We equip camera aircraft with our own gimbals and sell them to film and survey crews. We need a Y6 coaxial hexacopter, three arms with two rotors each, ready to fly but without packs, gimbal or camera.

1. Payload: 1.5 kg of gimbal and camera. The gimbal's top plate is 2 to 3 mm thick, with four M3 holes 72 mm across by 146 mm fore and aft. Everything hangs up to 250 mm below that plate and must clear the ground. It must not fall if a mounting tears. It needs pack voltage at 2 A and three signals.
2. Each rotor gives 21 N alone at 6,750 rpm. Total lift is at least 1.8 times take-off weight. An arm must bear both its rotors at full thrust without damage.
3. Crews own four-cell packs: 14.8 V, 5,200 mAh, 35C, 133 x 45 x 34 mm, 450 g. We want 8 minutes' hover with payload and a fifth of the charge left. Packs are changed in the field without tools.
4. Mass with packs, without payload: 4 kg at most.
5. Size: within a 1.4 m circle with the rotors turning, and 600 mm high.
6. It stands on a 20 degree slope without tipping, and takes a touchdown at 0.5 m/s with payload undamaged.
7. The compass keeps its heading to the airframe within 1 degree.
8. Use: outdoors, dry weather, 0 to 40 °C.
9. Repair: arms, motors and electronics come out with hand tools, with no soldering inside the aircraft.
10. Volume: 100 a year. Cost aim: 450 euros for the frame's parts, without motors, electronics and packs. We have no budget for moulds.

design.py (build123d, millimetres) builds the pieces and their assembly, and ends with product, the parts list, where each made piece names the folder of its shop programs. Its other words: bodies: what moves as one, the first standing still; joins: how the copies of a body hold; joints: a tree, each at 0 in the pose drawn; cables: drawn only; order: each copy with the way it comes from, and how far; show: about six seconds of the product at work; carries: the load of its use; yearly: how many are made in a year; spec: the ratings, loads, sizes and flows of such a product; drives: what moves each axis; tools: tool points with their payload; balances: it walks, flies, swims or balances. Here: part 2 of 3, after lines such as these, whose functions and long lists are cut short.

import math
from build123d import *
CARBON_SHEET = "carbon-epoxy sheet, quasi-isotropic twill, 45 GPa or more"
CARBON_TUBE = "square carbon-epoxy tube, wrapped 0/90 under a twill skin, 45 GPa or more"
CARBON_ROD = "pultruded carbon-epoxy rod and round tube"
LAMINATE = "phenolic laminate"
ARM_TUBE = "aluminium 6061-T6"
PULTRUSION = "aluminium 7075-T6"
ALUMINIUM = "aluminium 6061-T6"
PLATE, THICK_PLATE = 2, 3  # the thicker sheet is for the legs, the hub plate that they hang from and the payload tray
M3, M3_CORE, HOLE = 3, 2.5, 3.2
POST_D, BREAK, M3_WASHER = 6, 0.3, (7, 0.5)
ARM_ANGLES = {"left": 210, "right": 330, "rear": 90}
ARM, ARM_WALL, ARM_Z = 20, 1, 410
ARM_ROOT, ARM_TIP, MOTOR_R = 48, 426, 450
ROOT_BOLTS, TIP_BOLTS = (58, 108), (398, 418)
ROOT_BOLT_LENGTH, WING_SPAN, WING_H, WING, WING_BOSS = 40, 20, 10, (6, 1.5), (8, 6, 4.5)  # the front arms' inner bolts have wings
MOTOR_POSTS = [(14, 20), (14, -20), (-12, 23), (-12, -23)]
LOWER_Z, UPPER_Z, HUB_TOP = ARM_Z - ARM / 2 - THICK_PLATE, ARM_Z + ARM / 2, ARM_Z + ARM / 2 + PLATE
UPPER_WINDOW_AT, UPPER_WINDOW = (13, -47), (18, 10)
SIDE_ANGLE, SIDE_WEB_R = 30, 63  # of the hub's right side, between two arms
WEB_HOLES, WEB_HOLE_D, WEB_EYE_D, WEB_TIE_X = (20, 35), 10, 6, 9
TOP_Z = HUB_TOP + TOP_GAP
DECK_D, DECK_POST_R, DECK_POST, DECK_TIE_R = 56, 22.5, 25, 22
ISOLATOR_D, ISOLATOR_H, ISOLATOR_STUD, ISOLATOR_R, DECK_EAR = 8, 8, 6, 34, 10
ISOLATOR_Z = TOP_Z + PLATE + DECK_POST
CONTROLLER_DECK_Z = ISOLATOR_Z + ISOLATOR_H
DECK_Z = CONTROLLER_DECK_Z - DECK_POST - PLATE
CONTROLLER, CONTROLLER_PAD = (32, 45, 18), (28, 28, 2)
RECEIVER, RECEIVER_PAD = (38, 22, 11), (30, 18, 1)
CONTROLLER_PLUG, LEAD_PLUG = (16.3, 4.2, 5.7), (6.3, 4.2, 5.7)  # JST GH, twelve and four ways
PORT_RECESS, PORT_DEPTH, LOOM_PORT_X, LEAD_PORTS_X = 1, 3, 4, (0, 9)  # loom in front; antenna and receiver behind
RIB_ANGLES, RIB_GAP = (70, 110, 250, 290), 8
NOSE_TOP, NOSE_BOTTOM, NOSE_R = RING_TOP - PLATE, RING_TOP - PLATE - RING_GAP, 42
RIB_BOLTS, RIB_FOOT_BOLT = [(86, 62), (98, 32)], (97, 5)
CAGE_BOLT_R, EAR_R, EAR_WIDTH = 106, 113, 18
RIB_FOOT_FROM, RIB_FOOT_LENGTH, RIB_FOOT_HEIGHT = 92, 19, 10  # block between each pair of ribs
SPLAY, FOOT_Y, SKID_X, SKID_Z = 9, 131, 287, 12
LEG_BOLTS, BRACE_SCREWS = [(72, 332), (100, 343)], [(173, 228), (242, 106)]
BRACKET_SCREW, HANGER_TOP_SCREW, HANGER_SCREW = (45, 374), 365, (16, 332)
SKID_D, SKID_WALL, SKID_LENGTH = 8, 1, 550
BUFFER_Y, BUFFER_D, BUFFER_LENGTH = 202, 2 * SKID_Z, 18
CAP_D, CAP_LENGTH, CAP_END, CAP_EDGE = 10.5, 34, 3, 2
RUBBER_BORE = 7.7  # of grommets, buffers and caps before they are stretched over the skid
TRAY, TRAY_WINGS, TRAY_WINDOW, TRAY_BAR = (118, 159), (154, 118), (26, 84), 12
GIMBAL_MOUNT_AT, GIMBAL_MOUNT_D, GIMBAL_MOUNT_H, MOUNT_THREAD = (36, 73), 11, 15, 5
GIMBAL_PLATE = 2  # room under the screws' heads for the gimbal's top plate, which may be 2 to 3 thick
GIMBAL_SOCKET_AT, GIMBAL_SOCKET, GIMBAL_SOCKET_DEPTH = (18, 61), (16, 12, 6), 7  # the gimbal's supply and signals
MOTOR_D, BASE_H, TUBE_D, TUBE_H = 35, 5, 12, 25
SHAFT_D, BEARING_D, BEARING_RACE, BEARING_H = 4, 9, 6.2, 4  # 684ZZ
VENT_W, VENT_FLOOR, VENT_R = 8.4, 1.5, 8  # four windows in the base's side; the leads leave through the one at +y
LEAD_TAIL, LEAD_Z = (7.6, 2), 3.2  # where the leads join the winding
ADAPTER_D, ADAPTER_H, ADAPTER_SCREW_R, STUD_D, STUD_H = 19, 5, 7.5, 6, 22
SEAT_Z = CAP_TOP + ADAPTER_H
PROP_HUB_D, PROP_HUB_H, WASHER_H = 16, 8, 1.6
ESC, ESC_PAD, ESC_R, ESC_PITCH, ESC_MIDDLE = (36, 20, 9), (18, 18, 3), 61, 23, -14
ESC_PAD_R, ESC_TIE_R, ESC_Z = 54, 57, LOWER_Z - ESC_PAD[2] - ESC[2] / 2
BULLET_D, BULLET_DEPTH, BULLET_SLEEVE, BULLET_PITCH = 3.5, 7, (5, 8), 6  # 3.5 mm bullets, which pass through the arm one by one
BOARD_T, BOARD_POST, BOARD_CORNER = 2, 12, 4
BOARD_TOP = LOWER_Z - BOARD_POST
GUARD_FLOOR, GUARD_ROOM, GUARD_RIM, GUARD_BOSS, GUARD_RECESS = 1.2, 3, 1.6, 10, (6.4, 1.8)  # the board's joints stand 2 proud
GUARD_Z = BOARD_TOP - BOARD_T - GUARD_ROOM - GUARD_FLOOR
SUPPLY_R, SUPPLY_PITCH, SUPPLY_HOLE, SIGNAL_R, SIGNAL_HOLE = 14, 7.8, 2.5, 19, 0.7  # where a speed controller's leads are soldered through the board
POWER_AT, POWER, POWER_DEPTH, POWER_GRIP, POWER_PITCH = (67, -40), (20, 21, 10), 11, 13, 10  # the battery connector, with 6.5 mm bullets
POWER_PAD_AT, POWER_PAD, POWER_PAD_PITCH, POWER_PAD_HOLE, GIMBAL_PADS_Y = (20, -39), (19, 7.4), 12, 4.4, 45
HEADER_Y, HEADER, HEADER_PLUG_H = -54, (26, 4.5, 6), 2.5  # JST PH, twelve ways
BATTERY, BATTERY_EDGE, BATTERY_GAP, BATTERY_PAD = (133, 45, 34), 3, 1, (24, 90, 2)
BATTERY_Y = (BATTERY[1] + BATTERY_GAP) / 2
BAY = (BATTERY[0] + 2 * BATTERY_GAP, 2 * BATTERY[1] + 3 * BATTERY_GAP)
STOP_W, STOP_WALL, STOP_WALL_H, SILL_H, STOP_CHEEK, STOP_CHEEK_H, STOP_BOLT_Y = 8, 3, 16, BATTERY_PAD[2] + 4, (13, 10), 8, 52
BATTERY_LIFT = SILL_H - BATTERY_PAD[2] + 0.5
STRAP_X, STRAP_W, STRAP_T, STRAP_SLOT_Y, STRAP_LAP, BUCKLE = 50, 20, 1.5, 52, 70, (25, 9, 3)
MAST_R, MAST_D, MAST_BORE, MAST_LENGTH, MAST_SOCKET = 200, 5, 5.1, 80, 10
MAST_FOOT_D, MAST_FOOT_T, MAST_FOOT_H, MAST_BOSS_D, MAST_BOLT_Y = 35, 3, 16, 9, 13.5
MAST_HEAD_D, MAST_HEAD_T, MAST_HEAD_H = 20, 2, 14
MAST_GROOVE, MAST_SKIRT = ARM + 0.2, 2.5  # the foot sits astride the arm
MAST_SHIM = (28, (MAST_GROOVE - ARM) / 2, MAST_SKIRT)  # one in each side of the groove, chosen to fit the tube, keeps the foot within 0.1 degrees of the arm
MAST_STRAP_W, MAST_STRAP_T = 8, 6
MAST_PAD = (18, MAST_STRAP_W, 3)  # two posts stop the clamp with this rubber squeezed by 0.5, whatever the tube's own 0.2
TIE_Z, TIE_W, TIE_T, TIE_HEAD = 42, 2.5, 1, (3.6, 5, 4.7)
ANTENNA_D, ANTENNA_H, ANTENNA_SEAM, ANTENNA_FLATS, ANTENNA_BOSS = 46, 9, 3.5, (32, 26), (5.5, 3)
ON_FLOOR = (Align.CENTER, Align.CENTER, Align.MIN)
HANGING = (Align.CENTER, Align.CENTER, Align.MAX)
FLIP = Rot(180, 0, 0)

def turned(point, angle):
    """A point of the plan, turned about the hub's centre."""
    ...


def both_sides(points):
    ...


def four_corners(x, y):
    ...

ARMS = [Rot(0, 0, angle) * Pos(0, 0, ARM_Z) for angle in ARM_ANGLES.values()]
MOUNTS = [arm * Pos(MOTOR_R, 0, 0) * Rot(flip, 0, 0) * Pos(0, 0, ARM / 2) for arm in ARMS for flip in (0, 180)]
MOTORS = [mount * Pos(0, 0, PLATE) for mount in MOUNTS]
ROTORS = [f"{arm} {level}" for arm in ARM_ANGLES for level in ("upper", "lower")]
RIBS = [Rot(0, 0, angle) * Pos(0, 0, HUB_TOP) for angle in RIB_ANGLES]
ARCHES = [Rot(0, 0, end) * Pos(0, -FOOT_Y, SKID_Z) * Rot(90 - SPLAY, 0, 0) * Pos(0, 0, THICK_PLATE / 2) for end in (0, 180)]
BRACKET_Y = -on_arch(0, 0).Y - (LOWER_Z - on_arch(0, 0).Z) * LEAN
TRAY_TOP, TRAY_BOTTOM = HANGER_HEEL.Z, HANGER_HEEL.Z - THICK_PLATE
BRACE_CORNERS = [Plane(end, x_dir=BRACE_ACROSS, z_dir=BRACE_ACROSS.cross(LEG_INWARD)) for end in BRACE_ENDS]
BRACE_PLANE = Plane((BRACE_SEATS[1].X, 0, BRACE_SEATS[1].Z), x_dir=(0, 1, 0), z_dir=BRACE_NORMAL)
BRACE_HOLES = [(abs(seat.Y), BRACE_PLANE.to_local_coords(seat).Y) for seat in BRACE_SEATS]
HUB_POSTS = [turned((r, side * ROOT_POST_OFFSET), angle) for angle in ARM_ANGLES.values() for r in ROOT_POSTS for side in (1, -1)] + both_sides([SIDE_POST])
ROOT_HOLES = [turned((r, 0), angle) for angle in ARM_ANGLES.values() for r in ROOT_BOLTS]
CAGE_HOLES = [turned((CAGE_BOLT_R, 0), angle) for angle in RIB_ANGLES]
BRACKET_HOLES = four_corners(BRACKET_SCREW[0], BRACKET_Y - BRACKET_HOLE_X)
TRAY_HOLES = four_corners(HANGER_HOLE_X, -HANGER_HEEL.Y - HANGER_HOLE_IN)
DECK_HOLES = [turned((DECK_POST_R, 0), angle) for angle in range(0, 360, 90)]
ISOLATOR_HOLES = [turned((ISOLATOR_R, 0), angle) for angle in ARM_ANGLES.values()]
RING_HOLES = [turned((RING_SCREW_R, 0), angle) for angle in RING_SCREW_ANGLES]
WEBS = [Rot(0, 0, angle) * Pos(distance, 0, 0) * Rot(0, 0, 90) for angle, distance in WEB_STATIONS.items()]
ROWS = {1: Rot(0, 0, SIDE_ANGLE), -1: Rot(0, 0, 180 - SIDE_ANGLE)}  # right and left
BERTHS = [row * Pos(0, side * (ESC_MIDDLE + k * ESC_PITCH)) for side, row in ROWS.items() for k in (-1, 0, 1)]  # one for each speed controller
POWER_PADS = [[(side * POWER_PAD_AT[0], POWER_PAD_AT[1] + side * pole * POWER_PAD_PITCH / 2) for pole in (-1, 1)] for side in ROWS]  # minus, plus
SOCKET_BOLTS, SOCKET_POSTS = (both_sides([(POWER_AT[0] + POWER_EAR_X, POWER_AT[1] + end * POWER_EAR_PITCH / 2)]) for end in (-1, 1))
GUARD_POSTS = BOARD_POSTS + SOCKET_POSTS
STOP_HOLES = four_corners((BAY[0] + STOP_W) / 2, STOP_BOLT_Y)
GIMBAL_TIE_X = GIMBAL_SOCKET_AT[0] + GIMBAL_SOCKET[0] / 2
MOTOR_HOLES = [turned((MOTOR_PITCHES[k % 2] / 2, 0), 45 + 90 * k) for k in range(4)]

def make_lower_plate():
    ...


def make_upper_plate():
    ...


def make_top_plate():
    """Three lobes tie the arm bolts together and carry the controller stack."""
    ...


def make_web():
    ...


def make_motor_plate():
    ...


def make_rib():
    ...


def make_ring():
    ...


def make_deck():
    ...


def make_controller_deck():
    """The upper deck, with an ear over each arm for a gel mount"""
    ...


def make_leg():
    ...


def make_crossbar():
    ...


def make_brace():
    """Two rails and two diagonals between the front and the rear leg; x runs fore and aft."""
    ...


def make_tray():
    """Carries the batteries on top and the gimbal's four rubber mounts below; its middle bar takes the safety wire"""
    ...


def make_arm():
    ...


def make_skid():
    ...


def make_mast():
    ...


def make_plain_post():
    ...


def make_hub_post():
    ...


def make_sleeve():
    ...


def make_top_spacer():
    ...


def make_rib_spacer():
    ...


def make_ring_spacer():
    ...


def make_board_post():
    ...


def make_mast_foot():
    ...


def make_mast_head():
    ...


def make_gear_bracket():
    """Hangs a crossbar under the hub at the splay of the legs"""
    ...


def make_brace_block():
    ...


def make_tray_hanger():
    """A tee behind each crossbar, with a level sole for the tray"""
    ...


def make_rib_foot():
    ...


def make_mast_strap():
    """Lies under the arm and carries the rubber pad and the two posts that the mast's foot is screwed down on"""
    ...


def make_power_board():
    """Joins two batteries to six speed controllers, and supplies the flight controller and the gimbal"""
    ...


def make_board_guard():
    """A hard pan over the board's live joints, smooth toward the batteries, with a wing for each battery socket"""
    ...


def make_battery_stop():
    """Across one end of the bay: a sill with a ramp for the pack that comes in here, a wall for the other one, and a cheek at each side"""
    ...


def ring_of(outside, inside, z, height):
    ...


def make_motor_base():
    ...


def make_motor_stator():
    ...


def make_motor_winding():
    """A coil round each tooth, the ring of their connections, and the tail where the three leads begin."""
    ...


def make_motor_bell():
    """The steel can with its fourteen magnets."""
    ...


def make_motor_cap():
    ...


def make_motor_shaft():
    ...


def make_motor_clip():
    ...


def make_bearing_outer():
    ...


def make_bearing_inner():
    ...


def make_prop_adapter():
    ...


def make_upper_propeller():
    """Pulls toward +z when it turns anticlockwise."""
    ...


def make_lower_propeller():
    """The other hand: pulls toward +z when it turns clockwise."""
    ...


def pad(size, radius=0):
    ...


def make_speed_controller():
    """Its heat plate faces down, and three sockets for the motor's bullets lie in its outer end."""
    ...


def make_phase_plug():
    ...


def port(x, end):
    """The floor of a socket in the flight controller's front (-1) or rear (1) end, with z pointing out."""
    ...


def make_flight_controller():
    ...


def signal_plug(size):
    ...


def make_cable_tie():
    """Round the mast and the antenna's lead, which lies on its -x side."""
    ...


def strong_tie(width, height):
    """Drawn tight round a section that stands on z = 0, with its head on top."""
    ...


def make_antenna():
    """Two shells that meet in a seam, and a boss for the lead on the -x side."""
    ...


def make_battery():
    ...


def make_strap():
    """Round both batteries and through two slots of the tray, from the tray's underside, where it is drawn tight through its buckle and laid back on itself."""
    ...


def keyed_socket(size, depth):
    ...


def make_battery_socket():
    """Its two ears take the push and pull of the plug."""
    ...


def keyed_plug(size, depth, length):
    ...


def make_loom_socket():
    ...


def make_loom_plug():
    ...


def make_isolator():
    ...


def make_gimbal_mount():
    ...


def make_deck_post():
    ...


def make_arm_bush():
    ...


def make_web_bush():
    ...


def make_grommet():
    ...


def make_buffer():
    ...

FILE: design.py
def make_skid_cap():
    with BuildPart() as cap:
        with Locations((0, 0, CAP_END)):
            Cylinder(CAP_D / 2, CAP_LENGTH, align=HANGING)
        fillet(cap.edges().group_by(Axis.Z)[-1], CAP_EDGE)
        Cylinder(RUBBER_BORE / 2, CAP_LENGTH, align=HANGING, mode=Mode.SUBTRACT)
    return cap.part


def screw(length, button=True):
    """M3 with a hexagon socket: ISO 7380 button head, or ISO 4762 cap head."""
    d, height, key = (5.7, 1.65, 2) if button else (5.5, 3, 2.5)
    with BuildPart() as bolt:
        with BuildSketch(Plane.XZ):
            with BuildLine():
                Polyline((d / 2, 0.25), (d / 2, 0), (M3 / 2, 0), (M3 / 2, 0.35 - length), (1.15, -length), (0, -length), (0, height), (1.3, height))
                if button:
                    RadiusArc((1.3, height), (d / 2, 0.25), 3)
                else:
                    Polyline((1.3, height), (d / 2 - 0.3, height), (d / 2, height - 0.3), (d / 2, 0.25))
            make_face()
        revolve(axis=Axis.Z)
        with BuildSketch(Plane.XY.offset(height)):
            RegularPolygon(key / 2, 6, major_radius=False)
        extrude(amount=-0.6 * height, mode=Mode.SUBTRACT)
    return bolt.part


def make_wing_bolt():
    """M3, with two rounded wings for the fingers."""
    width, thickness = WING
    root, tip = Vector(0, width / 2 + 0.5), Vector((WING_SPAN - width) / 2, WING_H - width / 2)
    with BuildPart() as bolt:
        Cylinder(M3 / 2, ROOT_BOLT_LENGTH, align=HANGING)
        chamfer(bolt.edges().group_by(Axis.Z)[0], 0.35)
        Cone(WING_BOSS[0] / 2, WING_BOSS[1] / 2, WING_BOSS[2], align=ON_FLOOR)
        with BuildSketch(Plane.XZ):
            SlotCenterPoint((root + tip) / 2, tip, width)
            split(bisect_by=Plane.YZ.offset(WING_BOSS[1] / 2 - 1))
            mirror(about=Plane.YZ)
        extrude(amount=thickness / 2, both=True)
    return bolt.part


def locknut(d, flats, hexagon, height):
    """ISO 10511, with its nylon collar."""
    with BuildPart() as nut:
        with BuildSketch():
            RegularPolygon(flats / 2, 6, major_radius=False)
        extrude(amount=hexagon)
        Cylinder(0.47 * flats, height, align=ON_FLOOR)
        chamfer(nut.edges().group_by(Axis.Z)[-1], 0.07 * flats)
        Hole(d / 2)
    return nut.part


def make_plain_nut():
    """ISO 4032 M3."""
    with BuildPart() as nut:
        with BuildSketch():
            RegularPolygon(2.75, 6, major_radius=False)
            Circle(M3 / 2, mode=Mode.SUBTRACT)
        extrude(amount=2.4)
    return nut.part


# ======== Where every copy lies

def level(points, z, flip=False):
    return [Pos(x, y, z) * Rot(180 * flip, 0, 0) for x, y in points]


def far_side(bolts, grip):
    """The places of the nuts of those bolts."""
    return [bolt * Pos(0, 0, -grip) * FLIP for bolt in bolts]


def arch_points(points, out):
    return [arch * Pos(x, up, out) for arch in ARCHES for x, up in points]


def mirrored(plane, x, y):
    """A place of the front right corner of the gear, taken to another corner."""
    across, inward = (Vector(x * v.X, y * v.Y, v.Z) for v in (plane.x_dir, plane.y_dir))
    return Plane((x * plane.origin.X, y * plane.origin.Y, plane.origin.Z), x_dir=across, z_dir=across.cross(inward)).location


UPRIGHT = Rot(90, 0, 0)  # stands a flat piece on its x axis
BRACE_BLOCKS = [mirrored(corner, x, y) for y in (1, -1) for x in (1, -1) for corner in BRACE_CORNERS]
BRACES = [Rot(0, 0, side) * BRACE_PLANE.location for side in (0, 180)]
SKIDS = [Pos(side * SKID_X, 0, SKID_Z) for side in (1, -1)]
ESCS = [berth * Pos(ESC_R, 0, ESC_Z) for berth in BERTHS]
SOCKETS = [Pos(side * POWER_AT[0], POWER_AT[1], BOARD_TOP - BOARD_T) * Rot(0, 0, 90 - 90 * side) for side in ROWS]
WIRE_HOLES = (-WEB_HOLES[1], -WEB_HOLES[0], WEB_HOLES[0])  # of each side web, front to rear, for the leads of one motor each
BEARINGS = [motor * Pos(0, 0, z) for motor in MOTORS for z in (0, TUBE_H - BEARING_H)]
MAST = ARMS[2] * Pos(MAST_R, 0, ARM / 2)
MAST_CLAMP = MAST * Pos(0, 0, -MAST_SKIRT - ARM) * Rot(0, 0, 90)  # the top of the strap
MAST_TOP = MAST_FOOT_H + MAST_LENGTH + MAST_HEAD_H - 2 * MAST_SOCKET
BATTERY_Z = TRAY_TOP + BATTERY_PAD[2]
CONTROLLER_Z = CONTROLLER_DECK_Z + PLATE + CONTROLLER_PAD[2]
RECEIVER_AT = Pos(0, 0, DECK_Z + PLATE) * Rot(0, 0, 45)
RING_Z = [HUB_TOP + NOSE_BOTTOM - PLATE, HUB_TOP + NOSE_TOP]
PROP_AT = Pos(0, 0, SEAT_Z + PROP_HUB_H / 2)

TIP_BOLT_AT = [mount * Pos(x, y, PLATE) for mount in MOUNTS[::2] for x, y in MOTOR_POSTS + [(r - MOTOR_R, 0) for r in TIP_BOLTS]]
WING_BOLT_AT = [arm * Pos(ROOT_BOLTS[0], 0, TOP_Z + PLATE - ARM_Z) for arm in ARMS[:2]]
ROOT_BOLT_AT = level([ROOT_HOLES[1], *ROOT_HOLES[3:]], TOP_Z + PLATE)
CAGE_BOLT_AT = level(CAGE_HOLES, HUB_TOP + RIB_FOOT_HEIGHT)  # their ends stand out under the hub's lip
RIB_BOLT_AT = [rib * UPRIGHT * Pos(*at) * Rot(180 * (k % 2), 0, 0) * Pos(0, 0, RIB_GAP / 2 + PLATE) for k, rib in enumerate(RIBS) for at in RIB_BOLTS + [RIB_FOOT_BOLT]]
SOCKET_BOLT_AT = level(SOCKET_BOLTS, GUARD_Z + GUARD_RECESS[1], flip=True)
STOP_BOLT_AT = level(STOP_HOLES, TRAY_TOP + STOP_CHEEK_H)
LEG_BOLT_AT = arch_points(both_sides(LEG_BOLTS), PLATE)
LOOM_PORT = Pos(0, 0, CONTROLLER_Z) * port(LOOM_PORT_X, -1)
LEAD_PORTS = [Pos(0, 0, CONTROLLER_Z) * port(x, 1) for x in LEAD_PORTS_X]

PLACES = {
    "Lower plate": [Pos(0, 0, LOWER_Z)],
    "Upper plate": [Pos(0, 0, UPPER_Z)],
    "Top plate": [Pos(0, 0, TOP_Z)],
    "Web": [web * Pos(0, PLATE / 2, ARM_Z) * UPRIGHT for web in WEBS],
    "Hub post": level(HUB_POSTS, LOWER_Z + THICK_PLATE),
    "Board post": level(GUARD_POSTS, BOARD_TOP),
    "Web bush": [row * Pos(SIDE_WEB_R + PLATE / 2, side * y, ARM_Z) * Rot(0, 90, 0) for side, row in ROWS.items() for y in WIRE_HOLES],
    "Cage post": [rib * Pos(CAGE_BOLT_R, 0, -PLATE - ARM) for rib in RIBS],
    "Top spacer": level(ROOT_HOLES, HUB_TOP),
    "Arm": ARMS,
    "Sleeve": [arm * Pos(r, 0, -ARM / 2) for arm in ARMS for r in ROOT_BOLTS + TIP_BOLTS],
    "Arm bush": [arm * Pos(r, 0, 0) * Rot(0, way, 0) for arm in ARMS for r, way in ((ARM_ROOT, -90), (ARM_TIP, 90))],
    "Motor plate": MOUNTS,
    "Motor post": [mount * Pos(x, y, -ARM) for mount in MOUNTS[::2] for x, y in MOTOR_POSTS],
    **{part: MOTORS for part in ("Motor base", "Motor stator", "Motor winding", "Motor bell", "Motor cap", "Motor shaft", "Motor clip", "Prop adapter")},
    "Motor bearing outer": BEARINGS,
    "Motor bearing inner": BEARINGS,
    "Upper propeller": [motor * PROP_AT for motor in MOTORS[::2]],
    "Lower propeller": [motor * PROP_AT * FLIP for motor in MOTORS[1::2]],
    "Prop washer": [motor * Pos(0, 0, SEAT_Z + PROP_HUB_H) for motor in MOTORS],
    "Prop nut": [motor * Pos(0, 0, SEAT_Z + PROP_HUB_H + WASHER_H) for motor in MOTORS],
    "Rib": [rib * UPRIGHT * Pos(0, 0, z) for rib in RIBS for z in (RIB_GAP / 2, -RIB_GAP / 2 - PLATE)],
    "Rib spacer": [rib * UPRIGHT * Pos(*at, -RIB_GAP / 2) for rib in RIBS for at in RIB_BOLTS],
    "Rib foot": [rib * UPRIGHT for rib in RIBS],
    "Ring": [Pos(0, 0, z) for z in RING_Z],
    "Ring spacer": level(RING_HOLES, RING_Z[0] + PLATE),
    "Isolator post": level(ISOLATOR_HOLES, TOP_Z + PLATE),
    "Isolator": level(ISOLATOR_HOLES, ISOLATOR_Z),
    "Deck": [Pos(0, 0, DECK_Z)],
    "Controller deck": [Pos(0, 0, CONTROLLER_DECK_Z)],
    "Deck post": level(DECK_HOLES, DECK_Z + PLATE),
    "Receiver pad": [RECEIVER_AT],
    "Receiver": [RECEIVER_AT * Pos(0, 0, RECEIVER_PAD[2])],
    "Controller pad": [Pos(0, 0, CONTROLLER_DECK_Z + PLATE)],
    "Flight controller": [Pos(0, 0, CONTROLLER_Z)],
    "Controller plug": [LOOM_PORT],
    "Lead plug": LEAD_PORTS,
    "ESC pad": [berth * Pos(ESC_PAD_R, 0, ESC_Z + ESC[2] / 2) for berth in BERTHS],
    "Speed controller": ESCS,
    "ESC tie": [berth * Pos(ESC_TIE_R, 0, LOWER_Z + THICK_PLATE) * FLIP for berth in BERTHS],
    "Phase plug": [esc * Pos(ESC[0] / 2, k * BULLET_PITCH) * Rot(0, 90, 0) for esc in ESCS for k in (-1, 0, 1)],
    "Power board": [Pos(0, 0, BOARD_TOP - BOARD_T)],
    "Board guard": [Pos(0, 0, GUARD_Z)],
    "Battery socket": SOCKETS,
    "Battery plug": SOCKETS,
    "Loom socket": [Pos(0, HEADER_Y, BOARD_TOP)],
    "Loom plug": [Pos(0, HEADER_Y, BOARD_TOP + 2)],
    "Gear bracket": [Rot(0, 0, end) * Pos(side * BRACKET_SCREW[0], -BRACKET_Y, LOWER_Z) * Rot(0, 0, 90) * UPRIGHT for end in (0, 180) for side in (1, -1)],
    "Crossbar": ARCHES,
    "Leg": [arch * side for arch in ARCHES for side in (Pos(0, 0, -THICK_PLATE), Rot(0, 180, 0))],
    "Tray hanger": arch_points([(0, HANGER_SCREW[1])], 0),
    "Tray": [Pos(0, 0, TRAY_BOTTOM)],
    "Gimbal mount": level(four_corners(*GIMBAL_MOUNT_AT), TRAY_BOTTOM, flip=True),
    "Gimbal socket": [Pos(*GIMBAL_SOCKET_AT, TRAY_TOP)],
    "Gimbal tie": [Pos(GIMBAL_TIE_X, GIMBAL_SOCKET_AT[1], TRAY_BOTTOM)],
    "Brace block": BRACE_BLOCKS,
    "Brace": BRACES,
    "Grommet": arch_points(both_sides([(SKID_X, 0)]), -THICK_PLATE / 2),
    "Skid": [skid * UPRIGHT for skid in SKIDS],
    "Front buffer": [skid * UPRIGHT * Pos(0, 0, BUFFER_Y) for skid in SKIDS],
    "Rear buffer": [skid * UPRIGHT * FLIP * Pos(0, 0, BUFFER_Y) for skid in SKIDS],
    "Front cap": [skid * UPRIGHT * Pos(0, 0, SKID_LENGTH / 2) for skid in SKIDS],
    "Rear cap": [skid * UPRIGHT * FLIP * Pos(0, 0, SKID_LENGTH / 2) for skid in SKIDS],
    "Battery pad": level(both_sides([(STRAP_X, 0)]), TRAY_TOP),
    "Battery stop": [Rot(0, 0, end) * Pos(BAY[0] / 2, 0, TRAY_TOP) for end in (0, 180)],
    "Battery": [Rot(0, 0, end) * Pos(0, -BATTERY_Y, BATTERY_Z) for end in (0, 180)],
    "Battery strap": level(both_sides([(STRAP_X, 0)]), TRAY_BOTTOM),
    "Mast foot": [MAST * Pos(0, 0, -MAST_SKIRT)],
    "Mast shim": [MAST * Pos(0, side * (ARM + MAST_SHIM[1]) / 2, -MAST_SKIRT) for side in (1, -1)],
    "Mast strap": [MAST_CLAMP * Pos(0, 0, -MAST_STRAP_T)],
    "Mast pad": [MAST_CLAMP],
    "Mast post": [MAST_CLAMP * Pos(side * MAST_BOLT_Y, 0) for side in (1, -1)],
    "Mast": [MAST * Pos(0, 0, MAST_FOOT_H - MAST_SOCKET)],
    "Mast head": [MAST * Pos(0, 0, MAST_TOP) * FLIP],
    "Antenna": [MAST * Pos(0, 0, MAST_TOP)],
    "Cable tie": [MAST * Pos(0, 0, TIE_Z)],
    "Motor screw": [mount * Pos(*at) * FLIP for mount in MOUNTS for at in MOTOR_HOLES],
    "Tip bolt": TIP_BOLT_AT,
    "Tip nut": far_side(TIP_BOLT_AT, ARM + 2 * PLATE),
    "Root bolt": ROOT_BOLT_AT,
    "Wing bolt": WING_BOLT_AT,
    "Root nut": far_side(ROOT_BOLT_AT + WING_BOLT_AT, TOP_Z + PLATE - LOWER_Z),
    "Cage bolt": CAGE_BOLT_AT,
    "Cage nut": far_side(CAGE_BOLT_AT, HUB_TOP + RIB_FOOT_HEIGHT - LOWER_Z),
    "Rib bolt": RIB_BOLT_AT,
    "Rib nut": far_side(RIB_BOLT_AT, RIB_GAP + 2 * PLATE),
    "Leg bolt": LEG_BOLT_AT,
    "Leg nut": far_side(LEG_BOLT_AT, PLATE + THICK_PLATE),
    "Socket bolt": SOCKET_BOLT_AT,
    "Socket nut": far_side(SOCKET_BOLT_AT, BOARD_TOP - GUARD_Z - GUARD_RECESS[1]),
    "Stop bolt": STOP_BOLT_AT,
    "Stop nut": far_side(STOP_BOLT_AT, STOP_CHEEK_H + THICK_PLATE),
    "Mast bolt": [MAST * Pos(0, side * MAST_BOLT_Y, MAST_FOOT_T) for side in (1, -1)],
    "Strap screw": [MAST_CLAMP * Pos(side * MAST_BOLT_Y, 0, -MAST_STRAP_T) * FLIP for side in (1, -1)],
    "Lower screw": level(HUB_POSTS, LOWER_Z, flip=True) + level(GUARD_POSTS + BRACKET_HOLES, LOWER_Z + THICK_PLATE),
    "Upper screw": level(HUB_POSTS, HUB_TOP),
    "Board screw": level(GUARD_POSTS, GUARD_Z + GUARD_RECESS[1], flip=True),
    "Ring screw": level(RING_HOLES, RING_Z[0], flip=True) + level(RING_HOLES, RING_Z[1] + PLATE),
    "Isolator screw": level(ISOLATOR_HOLES, TOP_Z, flip=True),
    "Isolator nut": level(ISOLATOR_HOLES, CONTROLLER_DECK_Z + PLATE),
    "Deck screw": level(DECK_HOLES, DECK_Z, flip=True) + level(DECK_HOLES, CONTROLLER_DECK_Z + PLATE),
    "Crossbar screw": arch_points(both_sides([BRACKET_SCREW]), PLATE),
    "Hanger screw": arch_points(both_sides([HANGER_SCREW]) + [(0, HANGER_TOP_SCREW)], PLATE),
    "Block washer": arch_points(both_sides(BRACE_SCREWS), 0),
    "Block screw": arch_points(both_sides(BRACE_SCREWS), M3_WASHER[1]),
    "Brace screw": [brace * Pos(*at, PLATE) for brace in BRACES for at in both_sides(BRACE_HOLES)],
    "Tray screw": level(TRAY_HOLES, TRAY_BOTTOM, flip=True),
    "Mount screw": level(four_corners(*GIMBAL_MOUNT_AT), TRAY_TOP),
    "Gimbal screw": level(four_corners(*GIMBAL_MOUNT_AT), TRAY_BOTTOM - GIMBAL_MOUNT_H - GIMBAL_PLATE, flip=True),  # ready for the gimbal, an accessory
}


def copies(piece, shape):
    return [place * shape for place in PLACES[piece]]


if __name__ == "__main__":
    m3x6, m3x8, m3x10, m3x12, m3x30, nut = screw(6), screw(8), screw(10), screw(12), screw(30, button=False), locknut(M3, 5.5, 2.4, 4)
    assembly = Compound(children=[
        *copies("Lower plate", make_lower_plate()),  # Lower plate
        *copies("Upper plate", make_upper_plate()),  # Upper plate
        *copies("Top plate", make_top_plate()),  # Top plate
        *copies("Web", make_web()),  # Web
        *copies("Web bush", make_web_bush()),  # Web bush
        *copies("Hub post", make_hub_post()),  # Hub post
        *copies("Board post", make_board_post()),  # Board post
        *copies("Cage post", make_plain_post()),  # Cage post
        *copies("Top spacer", make_top_spacer()),  # Top spacer
        *copies("Arm", make_arm()),  # Arm
        *copies("Sleeve", make_sleeve()),  # Sleeve
        *copies("Arm bush", make_arm_bush()),  # Arm bush
        *copies("Motor plate", make_motor_plate()),  # Motor plate
        *copies("Motor post", make_plain_post()),  # Motor post
        *copies("Motor base", make_motor_base()),  # Motor base
        *copies("Motor stator", make_motor_stator()),  # Motor stator
        *copies("Motor winding", make_motor_winding()),  # Motor winding
        *copies("Motor bell", make_motor_bell()),  # Motor bell
        *copies("Motor cap", make_motor_cap()),  # Motor cap
        *copies("Motor shaft", make_motor_shaft()),  # Motor shaft
        *copies("Motor clip", make_motor_clip()),  # Motor clip
        *copies("Motor bearing outer", make_bearing_outer()),  # Motor bearing outer
        *copies("Motor bearing inner", make_bearing_inner()),  # Motor bearing inner
        *copies("Prop adapter", make_prop_adapter()),  # Prop adapter
        *copies("Upper propeller", make_upper_propeller()),  # Upper propeller
        *copies("Lower propeller", make_lower_propeller()),  # Lower propeller
        *copies("Prop washer", ring_of(12, 6.4, 0, WASHER_H)),  # Prop washer
        *copies("Prop nut", locknut(STUD_D, 10, 5.2, 7)),  # Prop nut
        *copies("Rib", make_rib()),  # Rib
        *copies("Rib spacer", make_rib_spacer()),  # Rib spacer
        *copies("Rib foot", make_rib_foot()),  # Rib foot
        *copies("Ring", make_ring()),  # Ring
        *copies("Ring spacer", make_ring_spacer()),  # Ring spacer
        *copies("Isolator post", make_deck_post()),  # Isolator post
        *copies("Isolator", make_isolator()),  # Isolator
        *copies("Deck", make_deck()),  # Deck
        *copies("Controller deck", make_controller_deck()),  # Controller deck
        *copies("Deck post", make_deck_post()),  # Deck post
        *copies("Receiver pad", pad(RECEIVER_PAD)),  # Receiver pad
        *copies("Receiver", pad(RECEIVER, 2)),  # Receiver
        *copies("Controller pad", pad(CONTROLLER_PAD)),  # Controller pad
        *copies("Flight controller", make_flight_controller()),  # Flight controller
        *copies("Controller plug", signal_plug(CONTROLLER_PLUG)),  # Controller plug
        *copies("Lead plug", signal_plug(LEAD_PLUG)),  # Lead plug
        *copies("ESC pad", pad(ESC_PAD)),  # ESC pad
        *copies("Speed controller", make_speed_controller()),  # Speed controller
        *copies("ESC tie", strong_tie(ESC[1], THICK_PLATE + ESC_PAD[2] + ESC[2])),  # ESC tie
        *copies("Phase plug", make_phase_plug()),  # Phase plug
        *copies("Power board", make_power_board()),  # Power board
        *copies("Board guard", make_board_guard()),  # Board guard
        *copies("Battery socket", make_battery_socket()),  # Battery socket
        *copies("Battery plug", keyed_plug(POWER, POWER_DEPTH, POWER_GRIP)),  # Battery plug
        *copies("Loom socket", make_loom_socket()),  # Loom socket
        *copies("Loom plug", make_loom_plug()),  # Loom plug
        *copies("Gear bracket", make_gear_bracket()),  # Gear bracket
        *copies("Crossbar", make_crossbar()),  # Crossbar
        *copies("Leg", make_leg()),  # Leg
        *copies("Tray hanger", make_tray_hanger()),  # Tray hanger
        *copies("Tray", make_tray()),  # Tray
        *copies("Gimbal mount", make_gimbal_mount()),  # Gimbal mount
        *copies("Gimbal socket", keyed_socket(GIMBAL_SOCKET, GIMBAL_SOCKET_DEPTH)),  # Gimbal socket
        *copies("Gimbal tie", strong_tie(GIMBAL_SOCKET[1], THICK_PLATE + GIMBAL_SOCKET[2])),  # Gimbal tie
        *copies("Brace block", make_brace_block()),  # Brace block
        *copies("Brace", make_brace()),  # Brace
        *copies("Grommet", make_grommet()),  # Grommet
        *copies("Skid", make_skid()),  # Skid
        *copies("Front buffer", make_buffer()),  # Front buffer
        *copies("Rear buffer", make_buffer()),  # Rear buffer
        *copies("Front cap", make_skid_cap()),  # Front cap
        *copies("Rear cap", make_skid_cap()),  # Rear cap
        *copies("Battery pad", pad(BATTERY_PAD, 4)),  # Battery pad
        *copies("Battery stop", make_battery_stop()),  # Battery stop
        *copies("Battery", make_battery()),  # Battery
        *copies("Battery strap", make_strap()),  # Battery strap
        *copies("Mast foot", make_mast_foot()),  # Mast foot
        *copies("Mast shim", pad(MAST_SHIM)),  # Mast shim
        *copies("Mast strap", make_mast_strap()),  # Mast strap
        *copies("Mast pad", pad(MAST_PAD)),  # Mast pad
        *copies("Mast post", make_hub_post()),  # Mast post
        *copies("Mast", make_mast()),  # Mast
        *copies("Mast head", make_mast_head()),  # Mast head
        *copies("Antenna", make_antenna()),  # Antenna
        *copies("Cable tie", make_cable_tie()),  # Cable tie
        *copies("Motor screw", m3x6),  # Motor screw
        *copies("Tip bolt", m3x30),  # Tip bolt
        *copies("Tip nut", nut),  # Tip nut
        *copies("Root bolt", screw(ROOT_BOLT_LENGTH, button=False)),  # Root bolt
        *copies("Wing bolt", make_wing_bolt()),  # Wing bolt
        *copies("Root nut", nut),  # Root nut
        *copies("Cage bolt", screw(45, button=False)),  # Cage bolt
        *copies("Cage nut", nut),  # Cage nut
        *copies("Rib bolt", screw(18)),  # Rib bolt
        *copies("Rib nut", nut),  # Rib nut
        *copies("Leg bolt", m3x10),  # Leg bolt
        *copies("Leg nut", nut),  # Leg nut
        *copies("Socket bolt", m3x10),  # Socket bolt
        *copies("Socket nut", nut),  # Socket nut
        *copies("Stop bolt", screw(16)),  # Stop bolt
        *copies("Stop nut", nut),  # Stop nut
        *copies("Mast bolt", m3x12),  # Mast bolt
        *copies("Strap screw", m3x12),  # Strap screw
        *copies("Lower screw", m3x8),  # Lower screw
        *copies("Upper screw", m3x8),  # Upper screw
        *copies("Board screw", m3x10),  # Board screw
        *copies("Ring screw", m3x6),  # Ring screw
        *copies("Isolator screw", m3x8),  # Isolator screw
        *copies("Isolator nut", make_plain_nut()),  # Isolator nut
        *copies("Deck screw", m3x8),  # Deck screw
        *copies("Crossbar screw", m3x8),  # Crossbar screw
        *copies("Hanger screw", m3x8),  # Hanger screw

        *copies("Block washer", ring_of(M3_WASHER[0], HOLE, 0, M3_WASHER[1])),  # Block washer
        *copies("Block screw", m3x10),  # Block screw
        *copies("Brace screw", m3x8),  # Brace screw
        *copies("Tray screw", m3x8),  # Tray screw
        *copies("Mount screw", m3x6),  # Mount screw
        *copies("Gimbal screw", m3x6),  # Gimbal screw
    ])


# ======== Wiring
# Rail VBAT: two 4S packs in parallel, 14.8 V and 16.8 V when full, each by 10 AWG leads and a polarised 200 A connector to the
#   power board: in all 50 A in hover, 120 A at the motors' rating and 172 A at full thrust, where the flight controller caps the
#   throttle by the packs' voltage. Without that limit, full packs would drive 35 A a motor and 105 A a connector.
#   Each of the six 40 A speed controllers has two 14 AWG leads and its throttle wire soldered through the board. The leads
#   rise in an arch, 36 mm long over a span of 29, so that the controller can move on its pad without working the joints.
#   Each motor's three 16 AWG leads, in a braided sleeve that is left out, go round the motor plate's edge, along the arm and out
#   through a bush in a side web, and end in bullets in the controller's outer end; swapping two reverses the rotor.
#   The motors have no brake or encoder. Board, speed controllers and battery sockets are soldered up and tried on the bench,
#   and go in and come out as one harness; nothing is soldered in the aircraft.
#   As is usual, no fuse or cut-out lies in this rail, since it would drop the aircraft: the battery monitor
#   makes the flight controller land. The packs are charged off the aircraft; their balance leads are left out
# Rail 5 V: the board's 3 A step-down converter, behind a 2 A fuse, by the twelve-way loom to the flight controller (0.5 A),
#   which passes it on to the receiver and the antenna by their own leads. The loom also carries the battery monitor,
#   the six throttle signals and the gimbal's pan, roll and tilt signals.
# Rail AUX: the packs' voltage behind a 3 A fuse, 2 A at most, with those three signals by a five-way lead to the gimbal's socket on the tray.
# Stop: disarming by radio or the failsafe takes the throttle signals away; the battery plugs isolate the aircraft.
WIRE_D, SUPPLY_D, SIGNAL_D, BATTERY_LEAD_D, LOOM_D, LEAD_D, GIMBAL_LEAD_D, SAFETY_WIRE_D = 2.4, 3, 1.2, 5.5, 4, 2.5, 3.5, 1.5
BEND = 3.1  # radius of a bend, in diameters
PHASE_PITCH, PHASE_LANE, MOTOR_LOOP_Y, ESC_LOOP_R, BATTERY_LOOP_X = 2.5, 5.5, 31, 96, 118
SUPPLY_ARCH, SUPPLY_CORNERS = 9.4, (28, 36)  # height over the board, and the stations between which the leads come down again
BATTERY_BOW, BATTERY_BOW_X = 5, (62, 53, 44, 35)  # the slack between a battery socket and the board
# Inside the hub, for the three motors of its right side: the arm, the lane beside its sleeves, where the leads turn, and further corners
PHASE_WAYS = [("right", 1, 40, [(32, -22), (52, -35)]), ("right", -1, 38, [(23, -15), (48, -20)]), ("rear", -1, 26, [])]
OUT, AFT, FORE, UP, DOWN = (1, 0, 0), (0, 1, 0), (0, -1, 0), (0, 0, 1), (0, 0, -1)


def cable(d, colour, place, *points):
    """A cable on the frame through points and directions given in that place's coordinates."""
    plane = Plane(place)
    ways = [plane.from_local_coords(way) - plane.origin for _, way in points]
    return {"d": d, "finish": f"{colour} rubber", "through": [["frame", plane.from_local_coords(at), way.normalized()] for (at, _), way in zip(points, ways)]}


def laid(d, colour, *corners):
    """A cable in straight runs between those points, bent round at each corner."""
    runs = [(b - a).normalized() for a, b in zip(corners, corners[1:])]
    points = [(corners[0], runs[0])]
    for corner, before, after in zip(corners[1:], runs, runs[1:]):
        reach = BEND * d * math.tan(math.radians(before.get_angle(after)) / 2)
        points += [(corner - before * reach, before), (corner + after * reach, after)] if reach > 0.5 else [(corner, after)]
    return cable(d, colour, Pos(), *points, (corners[-1], runs[-1]))


def spot(place, x, y, z=0):
    return (place * Pos(x, y, z)).position


def phase_wires(side, berth):
    """From a motor's winding to the bullets in its speed controller; side is 1 for the right and -1 for the left."""
    name, lane, turn, corners = PHASE_WAYS[berth]
    number = list(ARM_ANGLES).index("left" if side < 0 and name == "right" else name)
    lane, row = side * lane, ROWS[side]
    mount, arm, hole = MOUNTS[2 * number + (lane < 0)], ARMS[number], side * WIRE_HOLES[berth]
    for k, colour in zip((-1, 0, 1), ("red", "blue", "black")):
        x, high, low = k * PHASE_PITCH, PLATE + LEAD_Z, -ARM / 2 - (k + 1) * PHASE_PITCH
        z, bullet = -lane * k * PHASE_PITCH, side * (ESC_MIDDLE + (berth - 1) * ESC_PITCH) + k * BULLET_PITCH
        yield laid(WIRE_D, colour, spot(mount, x, VENT_R + 0.2 + LEAD_TAIL[1], high), spot(mount, x, MOTOR_LOOP_Y, high), spot(mount, x, MOTOR_LOOP_Y, low),
                   spot(mount, x, PHASE_LANE, low), spot(arm, ROOT_BOLTS[1], lane * PHASE_LANE, z), spot(arm, turn, lane * PHASE_LANE, z),
                   *[spot(row, r, side * y, ARM_Z + z) for r, y in corners], spot(row, SIDE_WEB_R + 6, hole, ARM_Z + z), spot(row, ESC_LOOP_R, bullet, ARM_Z + z),
                   spot(row, ESC_LOOP_R, bullet, ESC_Z), spot(row, ESC_R + ESC[0] / 2 + BULLET_SLEEVE[1], bullet, ESC_Z))


def supply_leads(berth):
    """From the board's holes to a speed controller's inner end."""
    top, end = BOARD_TOP + SUPPLY_ARCH, ESC_R - ESC[0] / 2
    arch = [(SUPPLY_R, BOARD_TOP), (SUPPLY_R, top), (SUPPLY_CORNERS[0], top), (SUPPLY_CORNERS[1], ESC_Z), (end, ESC_Z)]
    for pole, colour in ((-1, "red"), (1, "black")):
        yield laid(SUPPLY_D, colour, *[spot(berth, r, pole * SUPPLY_PITCH / 2, z) for r, z in arch])
    yield laid(SIGNAL_D, "white", *[spot(berth, max(r, SIGNAL_R), 0, z) for r, z in arch])


def battery_leads(k):
    """From the pack's end to its plug, and on from the socket, in a bow, to the board."""
    pack, socket, z = PLACES["Battery"][k], SOCKETS[k], POWER[2] / 2
    for pole, colour, land in zip((-1, 1), ("black", "red"), POWER_PADS[k]):
        y, loop = pole * POWER_PITCH / 2, BATTERY_LOOP_X + (1 + pole) * BATTERY_LEAD_D / 2
        yield laid(BATTERY_LEAD_D, colour, *[spot(pack, x, -y if k else y, BATTERY[2] / 2) for x in (BATTERY[0] / 2, loop)],
                   spot(socket, loop - POWER_AT[0], y, z), spot(socket, POWER[0] + POWER_GRIP, y, z))
        start, end = spot(socket, 0, y, z), Vector(*land, BOARD_TOP + BATTERY_LEAD_D / 2)
        bow = (start.Y + end.Y) / 2 - BATTERY_BOW
        corners = zip(BATTERY_BOW_X, (start.Y, bow, bow, end.Y), (start.Z, start.Z, end.Z, end.Z))
        yield laid(BATTERY_LEAD_D, colour, start, *[Vector(math.copysign(x, end.X), across, up) for x, across, up in corners], end)


def gimbal_cables():
    """The gimbal's lead, and a loop of steel rope round the tray's middle bar, which its snap hook takes in case the rubber mounts tear."""
    (x, y), high, low = GIMBAL_SOCKET_AT, BOARD_TOP + GIMBAL_LEAD_D / 2, TRAY_TOP + GIMBAL_SOCKET[2] / 2
    yield laid(GIMBAL_LEAD_D, "orange", Vector(0, GIMBAL_PADS_Y, high), Vector(-TRAY_BAR, y, high), Vector(-TRAY_BAR, y, low), Vector(x, y, low))
    top, bottom, half = TRAY_TOP + SAFETY_WIRE_D / 2, TRAY_TOP - GIMBAL_MOUNT_H, TRAY_BAR / 2 + BEND * SAFETY_WIRE_D
    corners = [(0, bottom), (half, bottom), (half, top), (-half, top), (-half, bottom), (0, bottom)]
    yield {**laid(SAFETY_WIRE_D, "grey", *[Vector(x, 0, z) for x, z in corners]), "finish": "stainless steel"}


def controller_leads():
    loom_end, antenna_end, receiver_end = ((at * Pos(0, 0, LEAD_PLUG[2])).position for at in (LOOM_PORT, *LEAD_PORTS))
    x, y, puck_z = UPPER_WINDOW_AT[0] - 3, UPPER_WINDOW_AT[1], UPPER_Z + MAST_TOP + ANTENNA_SEAM
    yield cable(LOOM_D, "black", Pos(), ((0, HEADER_Y, BOARD_TOP + HEADER[2] + HEADER_PLUG_H), UP), ((x, y, UPPER_Z), UP),
                ((x, y, loom_end.Z + y - loom_end.Y), UP), (loom_end, AFT))
    start = turned((RECEIVER[0] / 2, 0), 45)
    yield cable(LEAD_D, "orange", Pos(), ((*start, DECK_Z + PLATE + 7), (1, 1, 0)), ((23, 38, CONTROLLER_DECK_Z - 2), (-0.3, 0.2, 1)), (receiver_end, FORE))
    rim, tie = MAST_R - ANTENNA_D / 2 - ANTENNA_BOSS[1], MAST_R - (MAST_D + LEAD_D) / 2
    yield cable(LEAD_D, "black", Pos(), ((0, rim, puck_z), FORE), ((0, rim - 10, puck_z - 10), DOWN), ((0, tie, UPPER_Z + TIE_Z + TIE_W), DOWN),
                ((0, tie, UPPER_Z + TIE_Z - TIE_W), DOWN), ((0, MAST_R - 28, HUB_TOP + 14), FORE), ((0, 100, HUB_TOP + 16), FORE),
                ((0, ISOLATOR_R + DECK_EAR / 2, antenna_end.Z), FORE), (antenna_end, FORE))


# ======== The product

def names(piece, *numbers):
    return [f"{piece}-{n}" for n in numbers or range(1, len(PLACES[piece]) + 1)]


def share(k, count):
    """The numbers of the k-th set of count copies."""
    return range(k * count + 1, (k + 1) * count + 1)


def put(piece, *numbers, way=UP, travel=50):
    """Steps that bring those copies along a direction of their own; copies that come the same way share a step."""
    steps = {}
    for name in names(piece, *numbers):
        plane = Plane(PLACES[piece][int(name.rpartition("-")[2]) - 1])
        steps.setdefault(tuple(round(v, 5) + 0.0 for v in plane.from_local_coords(way) - plane.origin), []).append(name)
    return [{"put": group, "from": direction, "travel": travel} for direction, group in steps.items()]


def group(name, *steps):
    return [{"group": name, "steps": [step for some in steps for step in some]}]


def bring(name, way, travel=80):
    return [{"put": [f"@{name}"], "from": tuple(way), "travel": travel}]


def still_parts(k):
    return [f"{part}-{k + 1}" for part in ("Motor base", "Motor stator", "Motor winding")] + names("Motor bearing outer", *share(k, 2))


def turning_parts(k):
    return [f"{part}-{k + 1}" for part in ("Motor bell", "Motor cap", "Motor shaft", "Motor clip", "Prop adapter")] + names("Motor bearing inner", *share(k, 2))


def mount_steps(k):
    motor = [{"put": still_parts(k) + turning_parts(k), "from": DOWN if k % 2 else UP, "travel": 20}]
    return group(f"{ROTORS[k]} mount", put("Motor plate", k + 1), motor, put("Motor screw", *share(k, 4)))


def arm_steps(k, name):
    """Built on its back, so that the six bolts stand up and pilot the posts, the tube and the lower mount."""
    tube = group(f"{name} tube", put("Arm", k + 1), put("Sleeve", *share(k, 4)), put("Arm bush", *share(k, 2)))
    return group(f"{name} arm", mount_steps(2 * k), bring(f"{name} upper mount", UP), put("Tip bolt", *share(k, 6)), put("Motor post", *share(k, 4), way=DOWN),
                 tube, bring(f"{name} tube", DOWN), mount_steps(2 * k + 1), bring(f"{name} lower mount", DOWN), put("Tip nut", *share(k, 6)))


def rib_steps(k):
    """The bolts go through the first rib and pilot the rest."""
    first, second, way = (2 * k + 2, 2 * k + 1, UP) if k % 2 else (2 * k + 1, 2 * k + 2, DOWN)
    return group(f"rib pair {k + 1}", put("Rib", first), put("Rib bolt", *share(k, 3)), put("Rib spacer", *share(k, 2), way=way), put("Rib foot", k + 1, way=way),
                 put("Rib", second, way=way), put("Rib nut", *share(k, 3))) + bring(f"rib pair {k + 1}", UP, 100)


def web_steps(k):
    return group(f"side web {k + 1}", put("Web", k + 2), put("Web bush", *share(k, 3))) + bring(f"side web {k + 1}", DOWN)


def threaded(piece):
    return [{"put": names(piece), "in_place": "threaded"}]


def tied(piece):
    return [{"put": names(piece), "in_place": "tied"}]


def battery_steps():
    """Each pack comes in from its own side, raised over the sill, and drops behind it."""
    return [{"put": [name], "path": [(0, 0, BATTERY_LIFT), (side * 180, 0, 0)]} for name, side in zip(names("Battery"), ROWS)]


def arch_steps(k, name):
    return group(name, put("Crossbar", k + 1), put("Leg", 2 * k + 1, way=DOWN), put("Leg", 2 * k + 2), put("Leg bolt", *share(k, 4)), put("Leg nut", *share(k, 4)),
                 put("Tray hanger", k + 1, way=DOWN), put("Hanger screw", *share(k, 3)), put("Brace block", *share(k, 4), way=(0, 1, 0)),
                 put("Block washer", *share(k, 4)), put("Block screw", *share(k, 4)), put("Grommet", *share(k, 2))) + bring(name, (0, 2 * k - 1, -0.2)) + put("Crossbar screw", *share(k, 2))


def brace_steps():
    """Each brace comes in where the legs stand wider, and slides up over its blocks."""
    return [{"put": [name], "path": [tuple(plane.z_dir), tuple(plane.y_dir * -40), tuple(plane.z_dir * 50)]} for name, plane in zip(names("Brace"), map(Plane, BRACES))]


def thread(male, d, start, end):
    return {"male": male, "d": d, "pitch": 1 if d == STUD_D else 0.5, "from": start, "to": end}


def mount_threads(male, height, length):
    """At both ends of a rubber mount: studs point away from it, and tapped holes into it."""
    out = length if male else -length
    return [thread(male, M3, (0, 0, 0), (0, 0, -out)), thread(male, M3, (0, 0, height), (0, 0, height + out))]


def made(pieces, material, finish, folder=None, **more):
    return {piece: {"folder": folder or piece.lower().replace(" ", "_"), "material": material, "finish": finish, **more} for piece in pieces}


def bought(name, material, finish, grams, **more):
    return {"bought": name, "material": material, "finish": finish, "grams": grams, **more}


CARBON = "#2c2c30 plastic"
MOTOR = "brushless outrunner motor 2814, 700 KV, 14.8 V 30 A, with M6 propeller adapter and 650 mm leads"
FASTENERS = {  # through-bolts have nylon locknuts; screws in tapped metal take medium threadlocker
    "ISO7380 M3x6": ["Motor screw", "Ring screw", "Mount screw", "Gimbal screw"],
    "ISO7380 M3x8": ["Lower screw", "Upper screw", "Isolator screw", "Deck screw", "Crossbar screw", "Hanger screw", "Brace screw", "Tray screw"],
    "ISO7380 M3x10": ["Leg bolt", "Board screw", "Socket bolt", "Block screw"], "ISO7380 M3x12": ["Mast bolt", "Strap screw"],
    "ISO7380 M3x16": ["Stop bolt"], "ISO7380 M3x18": ["Rib bolt"],
    "ISO4762 M3x30": ["Tip bolt"], "ISO4762 M3x40": ["Root bolt"], "ISO4762 M3x45": ["Cage bolt"],
    "ISO4032 M3": ["Isolator nut"], "ISO7089 M3": ["Block washer"],
    "ISO10511 M3": ["Tip nut", "Root nut", "Cage nut", "Rib nut", "Leg nut", "Socket nut", "Stop nut"],
    "ISO7089 M6": ["Prop washer"], "ISO7040 M6": ["Prop nut"],
}
CARBON_PIECES = ["Lower plate", "Upper plate", "Top plate", "Web", "Motor plate", "Rib", "Ring", "Deck", "Controller deck", "Crossbar", "Leg", "Brace", "Tray"]
BRIGHT_PIECES = ["Hub post", "Board post", "Top spacer", "Sleeve", "Rib spacer", "Mast foot", "Mast head", "Gear bracket", "Brace block"]
BLACK_PIECES = ["Ring spacer", "Rib foot", "Tray hanger", "Mast strap"]
FULL_SPEED = 6750 * 6  # degrees a second
FULL_THRUST, PAYLOAD = 21, 1.5  # newtons a rotor; kilograms of gimbal and camera

product = {
    "name": "Y6 coaxial hexacopter",
    "yearly": 100,
    "pieces": {
        **made(CARBON_PIECES, LAMINATE, CARBON, stands_for=CARBON_SHEET),
        **made(["Arm"], ARM_TUBE, "black anodised", stands_for=CARBON_TUBE),
        **made(BRIGHT_PIECES, ALUMINIUM, "aluminium"),
        **made(["Mast post"], ALUMINIUM, "aluminium", "hub_post"),
        **made(BLACK_PIECES, ALUMINIUM, "black anodised"),
        **made(["Motor post", "Cage post"], ALUMINIUM, "black anodised", "plain_post"),
        **made(["Skid", "Mast"], PULTRUSION, "black anodised", stands_for=CARBON_ROD),
        **made(["Power board"], "FR4", "black plastic"),
        **made(["Board guard", "Battery stop"], "PA12", "black plastic"),
        "Motor base": bought(MOTOR, "aluminium", "aluminium", 13, threads=[thread(False, M3, (x, y, 0), (x, y, BASE_H)) for x, y in MOTOR_HOLES]),
        "Motor stator": bought(MOTOR, "silicon steel", "blackened steel", 26),
        "Motor winding": bought(MOTOR, "copper", "copper", 20),
        "Motor bell": bought(MOTOR, "steel and magnets", "black paint", 33),
        "Motor cap": bought(MOTOR, "aluminium", "aluminium", 8),
        "Motor shaft": bought(MOTOR, "hardened steel", "steel", 3.4),
        "Motor clip": bought(MOTOR, "spring steel", "blackened steel", 0.1),
        "Motor bearing outer": bought(MOTOR, "bearing steel", "steel", 0.6),
        "Motor bearing inner": bought(MOTOR, "bearing steel", "steel", 0.4),
        "Prop adapter": bought(MOTOR, "aluminium", "black anodised", 5.5, threads=[thread(True, STUD_D, (0, 0, SEAT_Z), (0, 0, SEAT_Z + STUD_H))]),
        "Upper propeller": bought("propeller 14 x 4.7 inch, anticlockwise, 6 mm bore", "carbon-filled nylon", "#55575c plastic", 25),
        "Lower propeller": bought("propeller 14 x 4.7 inch, clockwise, 6 mm bore", "carbon-filled nylon", "#55575c plastic", 25),
        "Speed controller": bought("brushless speed controller 40 A, 4S, with heat plate and 3.5 mm sockets, without 5 V output", "circuit board in shrink sleeve", "#1f6fc0 plastic", 20),
        "Phase plug": bought("bullet plug 3.5 mm in shrink sleeve, 45 A", "brass", "black plastic", 0.7),
        "Flight controller": bought("flight controller 5 V 2 W with gyros, accelerometers and barometer", "ABS", "#d8452e plastic", 27),
        "Receiver": bought("radio receiver 2.4 GHz, 5 V 0.3 W", "ABS", "black plastic", 10),
        "Antenna": bought("satellite receiver and compass 5 V 0.3 W", "ABS", "white plastic", 27),
        "Battery": bought("lithium polymer pack 4S 14.8 V 5200 mAh 35C", "pouch cells in shrink sleeve", "#d9d9dc plastic", 450),
        "Battery socket": bought("polarised chassis socket with 6.5 mm bullets and two mounting ears, 200 A", "PA6 and copper", "green plastic", 12.5),
        "Battery plug": bought("polarised cable plug with 6.5 mm bullets, 200 A", "PA6 and copper", "green plastic", 12),
        "Gimbal socket": bought("keyed cable socket, 5 ways, 3 A", "PA6", "black plastic", 1),
        "Loom socket": bought("JST PH socket, 12 ways", "PA6", "white plastic", 0.8),
        "Loom plug": bought("JST PH plug, 12 ways", "PA6", "white plastic", 0.6),
        "Controller plug": bought("JST GH plug, 12 ways", "PA6", "white plastic", 0.4),
        "Lead plug": bought("JST GH plug, 4 ways", "PA6", "white plastic", 0.15),
        "Cable tie": bought("cable tie 2.5 x 100, trimmed", "PA6", "black plastic", 0.15, flexible=True),
        **{tie: bought("cable tie 3.6 x 140, heat-stabilised nylon, 180 N, trimmed", "PA6", "black plastic", 0.5, flexible=True) for tie in ("ESC tie", "Gimbal tie")},
        "ESC pad": bought("self-adhesive silicone foam pad 18 x 18 x 3", "foam", "black rubber", 0.3),
        "Receiver pad": bought("double-sided foam tape 30 x 18 x 1", "foam", "black rubber", 0.2),
        "Controller pad": bought("double-sided foam tape 28 x 28 x 2", "foam", "black rubber", 0.4),
        "Battery pad": bought("self-adhesive non-slip foam pad 90 x 24 x 2", "foam", "black rubber", 1),
        "Mast pad": bought("self-adhesive EPDM pad 18 x 8 x 3, 50 Shore A", "rubber EPDM", "black rubber", 0.5),
        "Mast shim": bought("stainless steel shim strip 28 x 2.5, 0.1 thick, or 0.05 to 0.2 to fit the tube", "stainless steel", "stainless steel", 0.06),
        "Battery strap": bought("hook-and-loop strap 20 x 400 with buckle", "fabric", "black fabric", 6, flexible=True),
        "Isolator": bought("silicone gel mount 8 x 8 M3, two studs, 1.2 N/mm", "silicone", "black rubber", 1.5, threads=mount_threads(True, ISOLATOR_H, ISOLATOR_STUD)),
        "Gimbal mount": bought("rubber buffer mount 11 x 15 M3, two tapped holes", "rubber", "black rubber", 3, threads=mount_threads(False, GIMBAL_MOUNT_H, MOUNT_THREAD)),
        **{post: bought("hexagon standoff M3 x 25, female-female, nylon", "PA6", "black plastic", 0.6, threads=[thread(False, M3, (0, 0, 0), (0, 0, DECK_POST))])
           for post in ("Deck post", "Isolator post")},
        "Wing bolt": bought("wing screw M3 x 40, span 20", "stainless steel", "stainless steel", 4.4, threads=[thread(True, M3, (0, 0, 0), (0, 0, -ROOT_BOLT_LENGTH))]),
        "Arm bush": bought("open end bush for 20 x 1 square tube", "rubber", "black rubber", 0.5),
        "Web bush": bought("open cable bush for a 10 mm hole", "rubber", "black rubber", 0.2),
        "Grommet": bought("rubber skid grommet, tight on 8 mm tube, for a 12 mm hole in 3 mm sheet", "rubber", "black rubber", 1.05, flexible=True),
        "Front buffer": bought("rubber skid buffer 24 x 18 for 8 mm tube, red", "rubber", "#f0303a rubber", 7),
        "Rear buffer": bought("rubber skid buffer 24 x 18 for 8 mm tube, black", "rubber", "black rubber", 7),
        "Front cap": bought("soft vinyl end cap for 8 mm tube, red", "TPE", "#f0303a rubber", 1.5),
        "Rear cap": bought("soft vinyl end cap for 8 mm tube, black", "TPE", "black rubber", 1.5),
        **{piece: {"bought": size, "finish": "stainless steel"} for size, pieces in FASTENERS.items() for piece in pieces},
    },
    "bodies": {
        "frame": names("Lower plate"),
        **{f"{rotor} rotor": turning_parts(k) + names(("Upper propeller", "Lower propeller")[k % 2], k // 2 + 1) + names("Prop washer", k + 1) + names("Prop nut", k + 1)
           for k, rotor in enumerate(ROTORS)},
    },
    "joins": [
        *[[pad_, "Lower plate-1", "glue"] for pad_ in names("ESC pad")],
        ["Receiver pad-1", "Deck-1", "glue"], ["Receiver-1", "Receiver pad-1", "glue"],
        ["Controller pad-1", "Controller deck-1", "glue"], ["Flight controller-1", "Controller pad-1", "glue"],
        *[[pad_, "Tray-1", "glue"] for pad_ in names("Battery pad")], ["Mast pad-1", "Mast strap-1", "glue"],
        ["Cable tie-1", "Mast-1", "tie"], ["Gimbal tie-1", "Gimbal socket-1", "tie"], ["Gimbal tie-1", "Tray-1", "tie"],
        *[[tie, other, "tie"] for tie, esc in zip(names("ESC tie"), names("Speed controller")) for other in (esc, "Lower plate-1")],
        *[[strap, other, "tie"] for strap in names("Battery strap") for other in names("Battery") + names("Tray")],
        ["Loom socket-1", "Power board-1", "solder"],
        *[[plug, "Flight controller-1", "press"] for plug in names("Controller plug") + names("Lead plug")],
        *[[*pair, "press"] for kind in ("Battery", "Loom") for pair in zip(names(f"{kind} plug"), names(f"{kind} socket"))],
        *[[plug, f"Speed controller-{k // 3 + 1}", "press"] for k, plug in enumerate(names("Phase plug"))],
        # Rubber parts grip by their own stretch; each grommet is folded to go through its hole
        *[[bush, f"Arm-{k // 2 + 1}", "press"] for k, bush in enumerate(names("Arm bush"))],
        *[[bush, f"Web-{k // 3 + 2}", "press"] for k, bush in enumerate(names("Web bush"))],
        *[[*pair, "snap"] for pair in zip(names("Grommet"), names("Leg"))],
        *[[grommet, f"Skid-{k}", "press"] for grommet, k in zip(names("Grommet"), (1, 2, 2, 1))],
        *[[f"{piece}-{k}", f"Skid-{k}", "press"] for piece in ("Front buffer", "Rear buffer", "Front cap", "Rear cap") for k in (1, 2)],
        # Epoxy
        *[[sleeve, f"Arm-{k // 4 + 1}", "glue"] for k, sleeve in enumerate(names("Sleeve"))],
        *[[shim, "Mast foot-1", "glue"] for shim in names("Mast shim")],
        ["Mast-1", "Mast foot-1", "glue"], ["Mast-1", "Mast head-1", "glue"], ["Antenna-1", "Mast head-1", "glue"],
    ],
    # Seen from above, the upper rotors turn anticlockwise and the lower ones clockwise: seen from its nut each turns
    # anticlockwise, so that the propeller's drag tightens the right-hand thread
    "joints": [{"name": rotor, "type": "hinge", "on": "frame", "moves": f"{rotor} rotor", "at": MOTORS[k].position, "axis": DOWN if k % 2 else UP} for k, rotor in enumerate(ROTORS)],
    # 0.0136 N m an ampere: 20 A rated, and 28.6 A at the full thrust of 21 N, which takes 6750 rpm and 14 V. After a coaxial
    # loss of a fifth the six rotors lift 70 N at their rating and 100 N at full thrust, against a take-off weight of 50 N with payload.
    "drives": [{"joint": rotor, "by": [f"Motor stator-{k + 1}", f"Motor bell-{k + 1}"], "rated": 0.27, "peak": 0.39, "speed": FULL_SPEED} for k, rotor in enumerate(ROTORS)],
    "tools": [{"on": "Tray-1", "at": (0, 0, TRAY_BOTTOM - GIMBAL_MOUNT_H), "payload_kg": PAYLOAD}],
    "carries": [{"on": names("Gimbal mount"), "newtons": 10 * PAYLOAD}],
    "balances": True,
    "cables": [
        *[wire for side in ROWS for berth in range(3) for wire in phase_wires(side, berth)],
        *[lead for berth in BERTHS for lead in supply_leads(berth)],
        *battery_leads(0), *battery_leads(1), *controller_leads(), *gimbal_cables(),
    ],
    "order": [
        # The hub is built on its back, so that the root bolts stand up and pilot spacers, plates and arms
        *put("Top plate"), *put("Isolator post"), *put("Isolator screw"), *put("Root bolt"), *put("Wing bolt"), *put("Top spacer", way=DOWN),
        *group("upper plate", put("Upper plate"), put("Hub post", way=DOWN), put("Upper screw")), *bring("upper plate", DOWN),
        *put("Web", 1, way=FORE), *web_steps(0), *web_steps(1),
        *[step for k, name in enumerate(ARM_ANGLES) for step in arm_steps(k, name) + bring(f"{name} arm", DOWN)],
        # The speed controllers' ties are laid open into their slots before the hub is closed
        *group("lower plate", put("Lower plate"), put("Board post", way=DOWN), put("Gear bracket", way=FORE),
               put("Lower screw", *range(len(HUB_POSTS) + 1, len(PLACES["Lower screw"]) + 1)), put("ESC pad", way=DOWN)),
        *bring("lower plate", DOWN), *put("Lower screw", *share(0, len(HUB_POSTS))), *put("Root nut"),
        # The harness is soldered on the bench and laid in as one: the board on its posts, and each speed controller on its pad, between the ends of its tie
        *group("harness", put("Power board"), put("Loom socket"), put("Loom plug"), put("Speed controller"),
               put("Board guard", way=DOWN), put("Battery socket"), put("Socket bolt"), put("Socket nut")),
        *bring("harness", DOWN), *put("Board screw"), *tied("ESC tie"), *put("Phase plug", travel=10),
        *group("controller stack", put("Deck"), put("Deck post"), put("Deck screw", *share(0, len(DECK_HOLES))), put("Receiver pad"), put("Receiver"),
               put("Controller deck"), put("Deck screw", *share(1, len(DECK_HOLES))), put("Controller pad"), put("Flight controller")),
        *put("Isolator"), *bring("controller stack", UP), *put("Isolator nut"),
        *put("Controller plug", travel=10), *put("Lead plug", travel=10),
        *arch_steps(0, "front arch"), *arch_steps(1, "rear arch"), *brace_steps(), *put("Brace screw"),
        *group("cage", put("Ring", 1), put("Ring spacer"), put("Ring screw", *share(0, len(RING_HOLES))), *[rib_steps(k) for k in range(len(RIBS))],
               put("Ring", 2), put("Ring screw", *share(1, len(RING_HOLES)))),
        *bring("cage", UP, 120),
        *[step for k in share(0, len(RIBS)) for step in put("Cage post", k, way=OUT, travel=20) + put("Cage bolt", k, travel=100)], *put("Cage nut"),
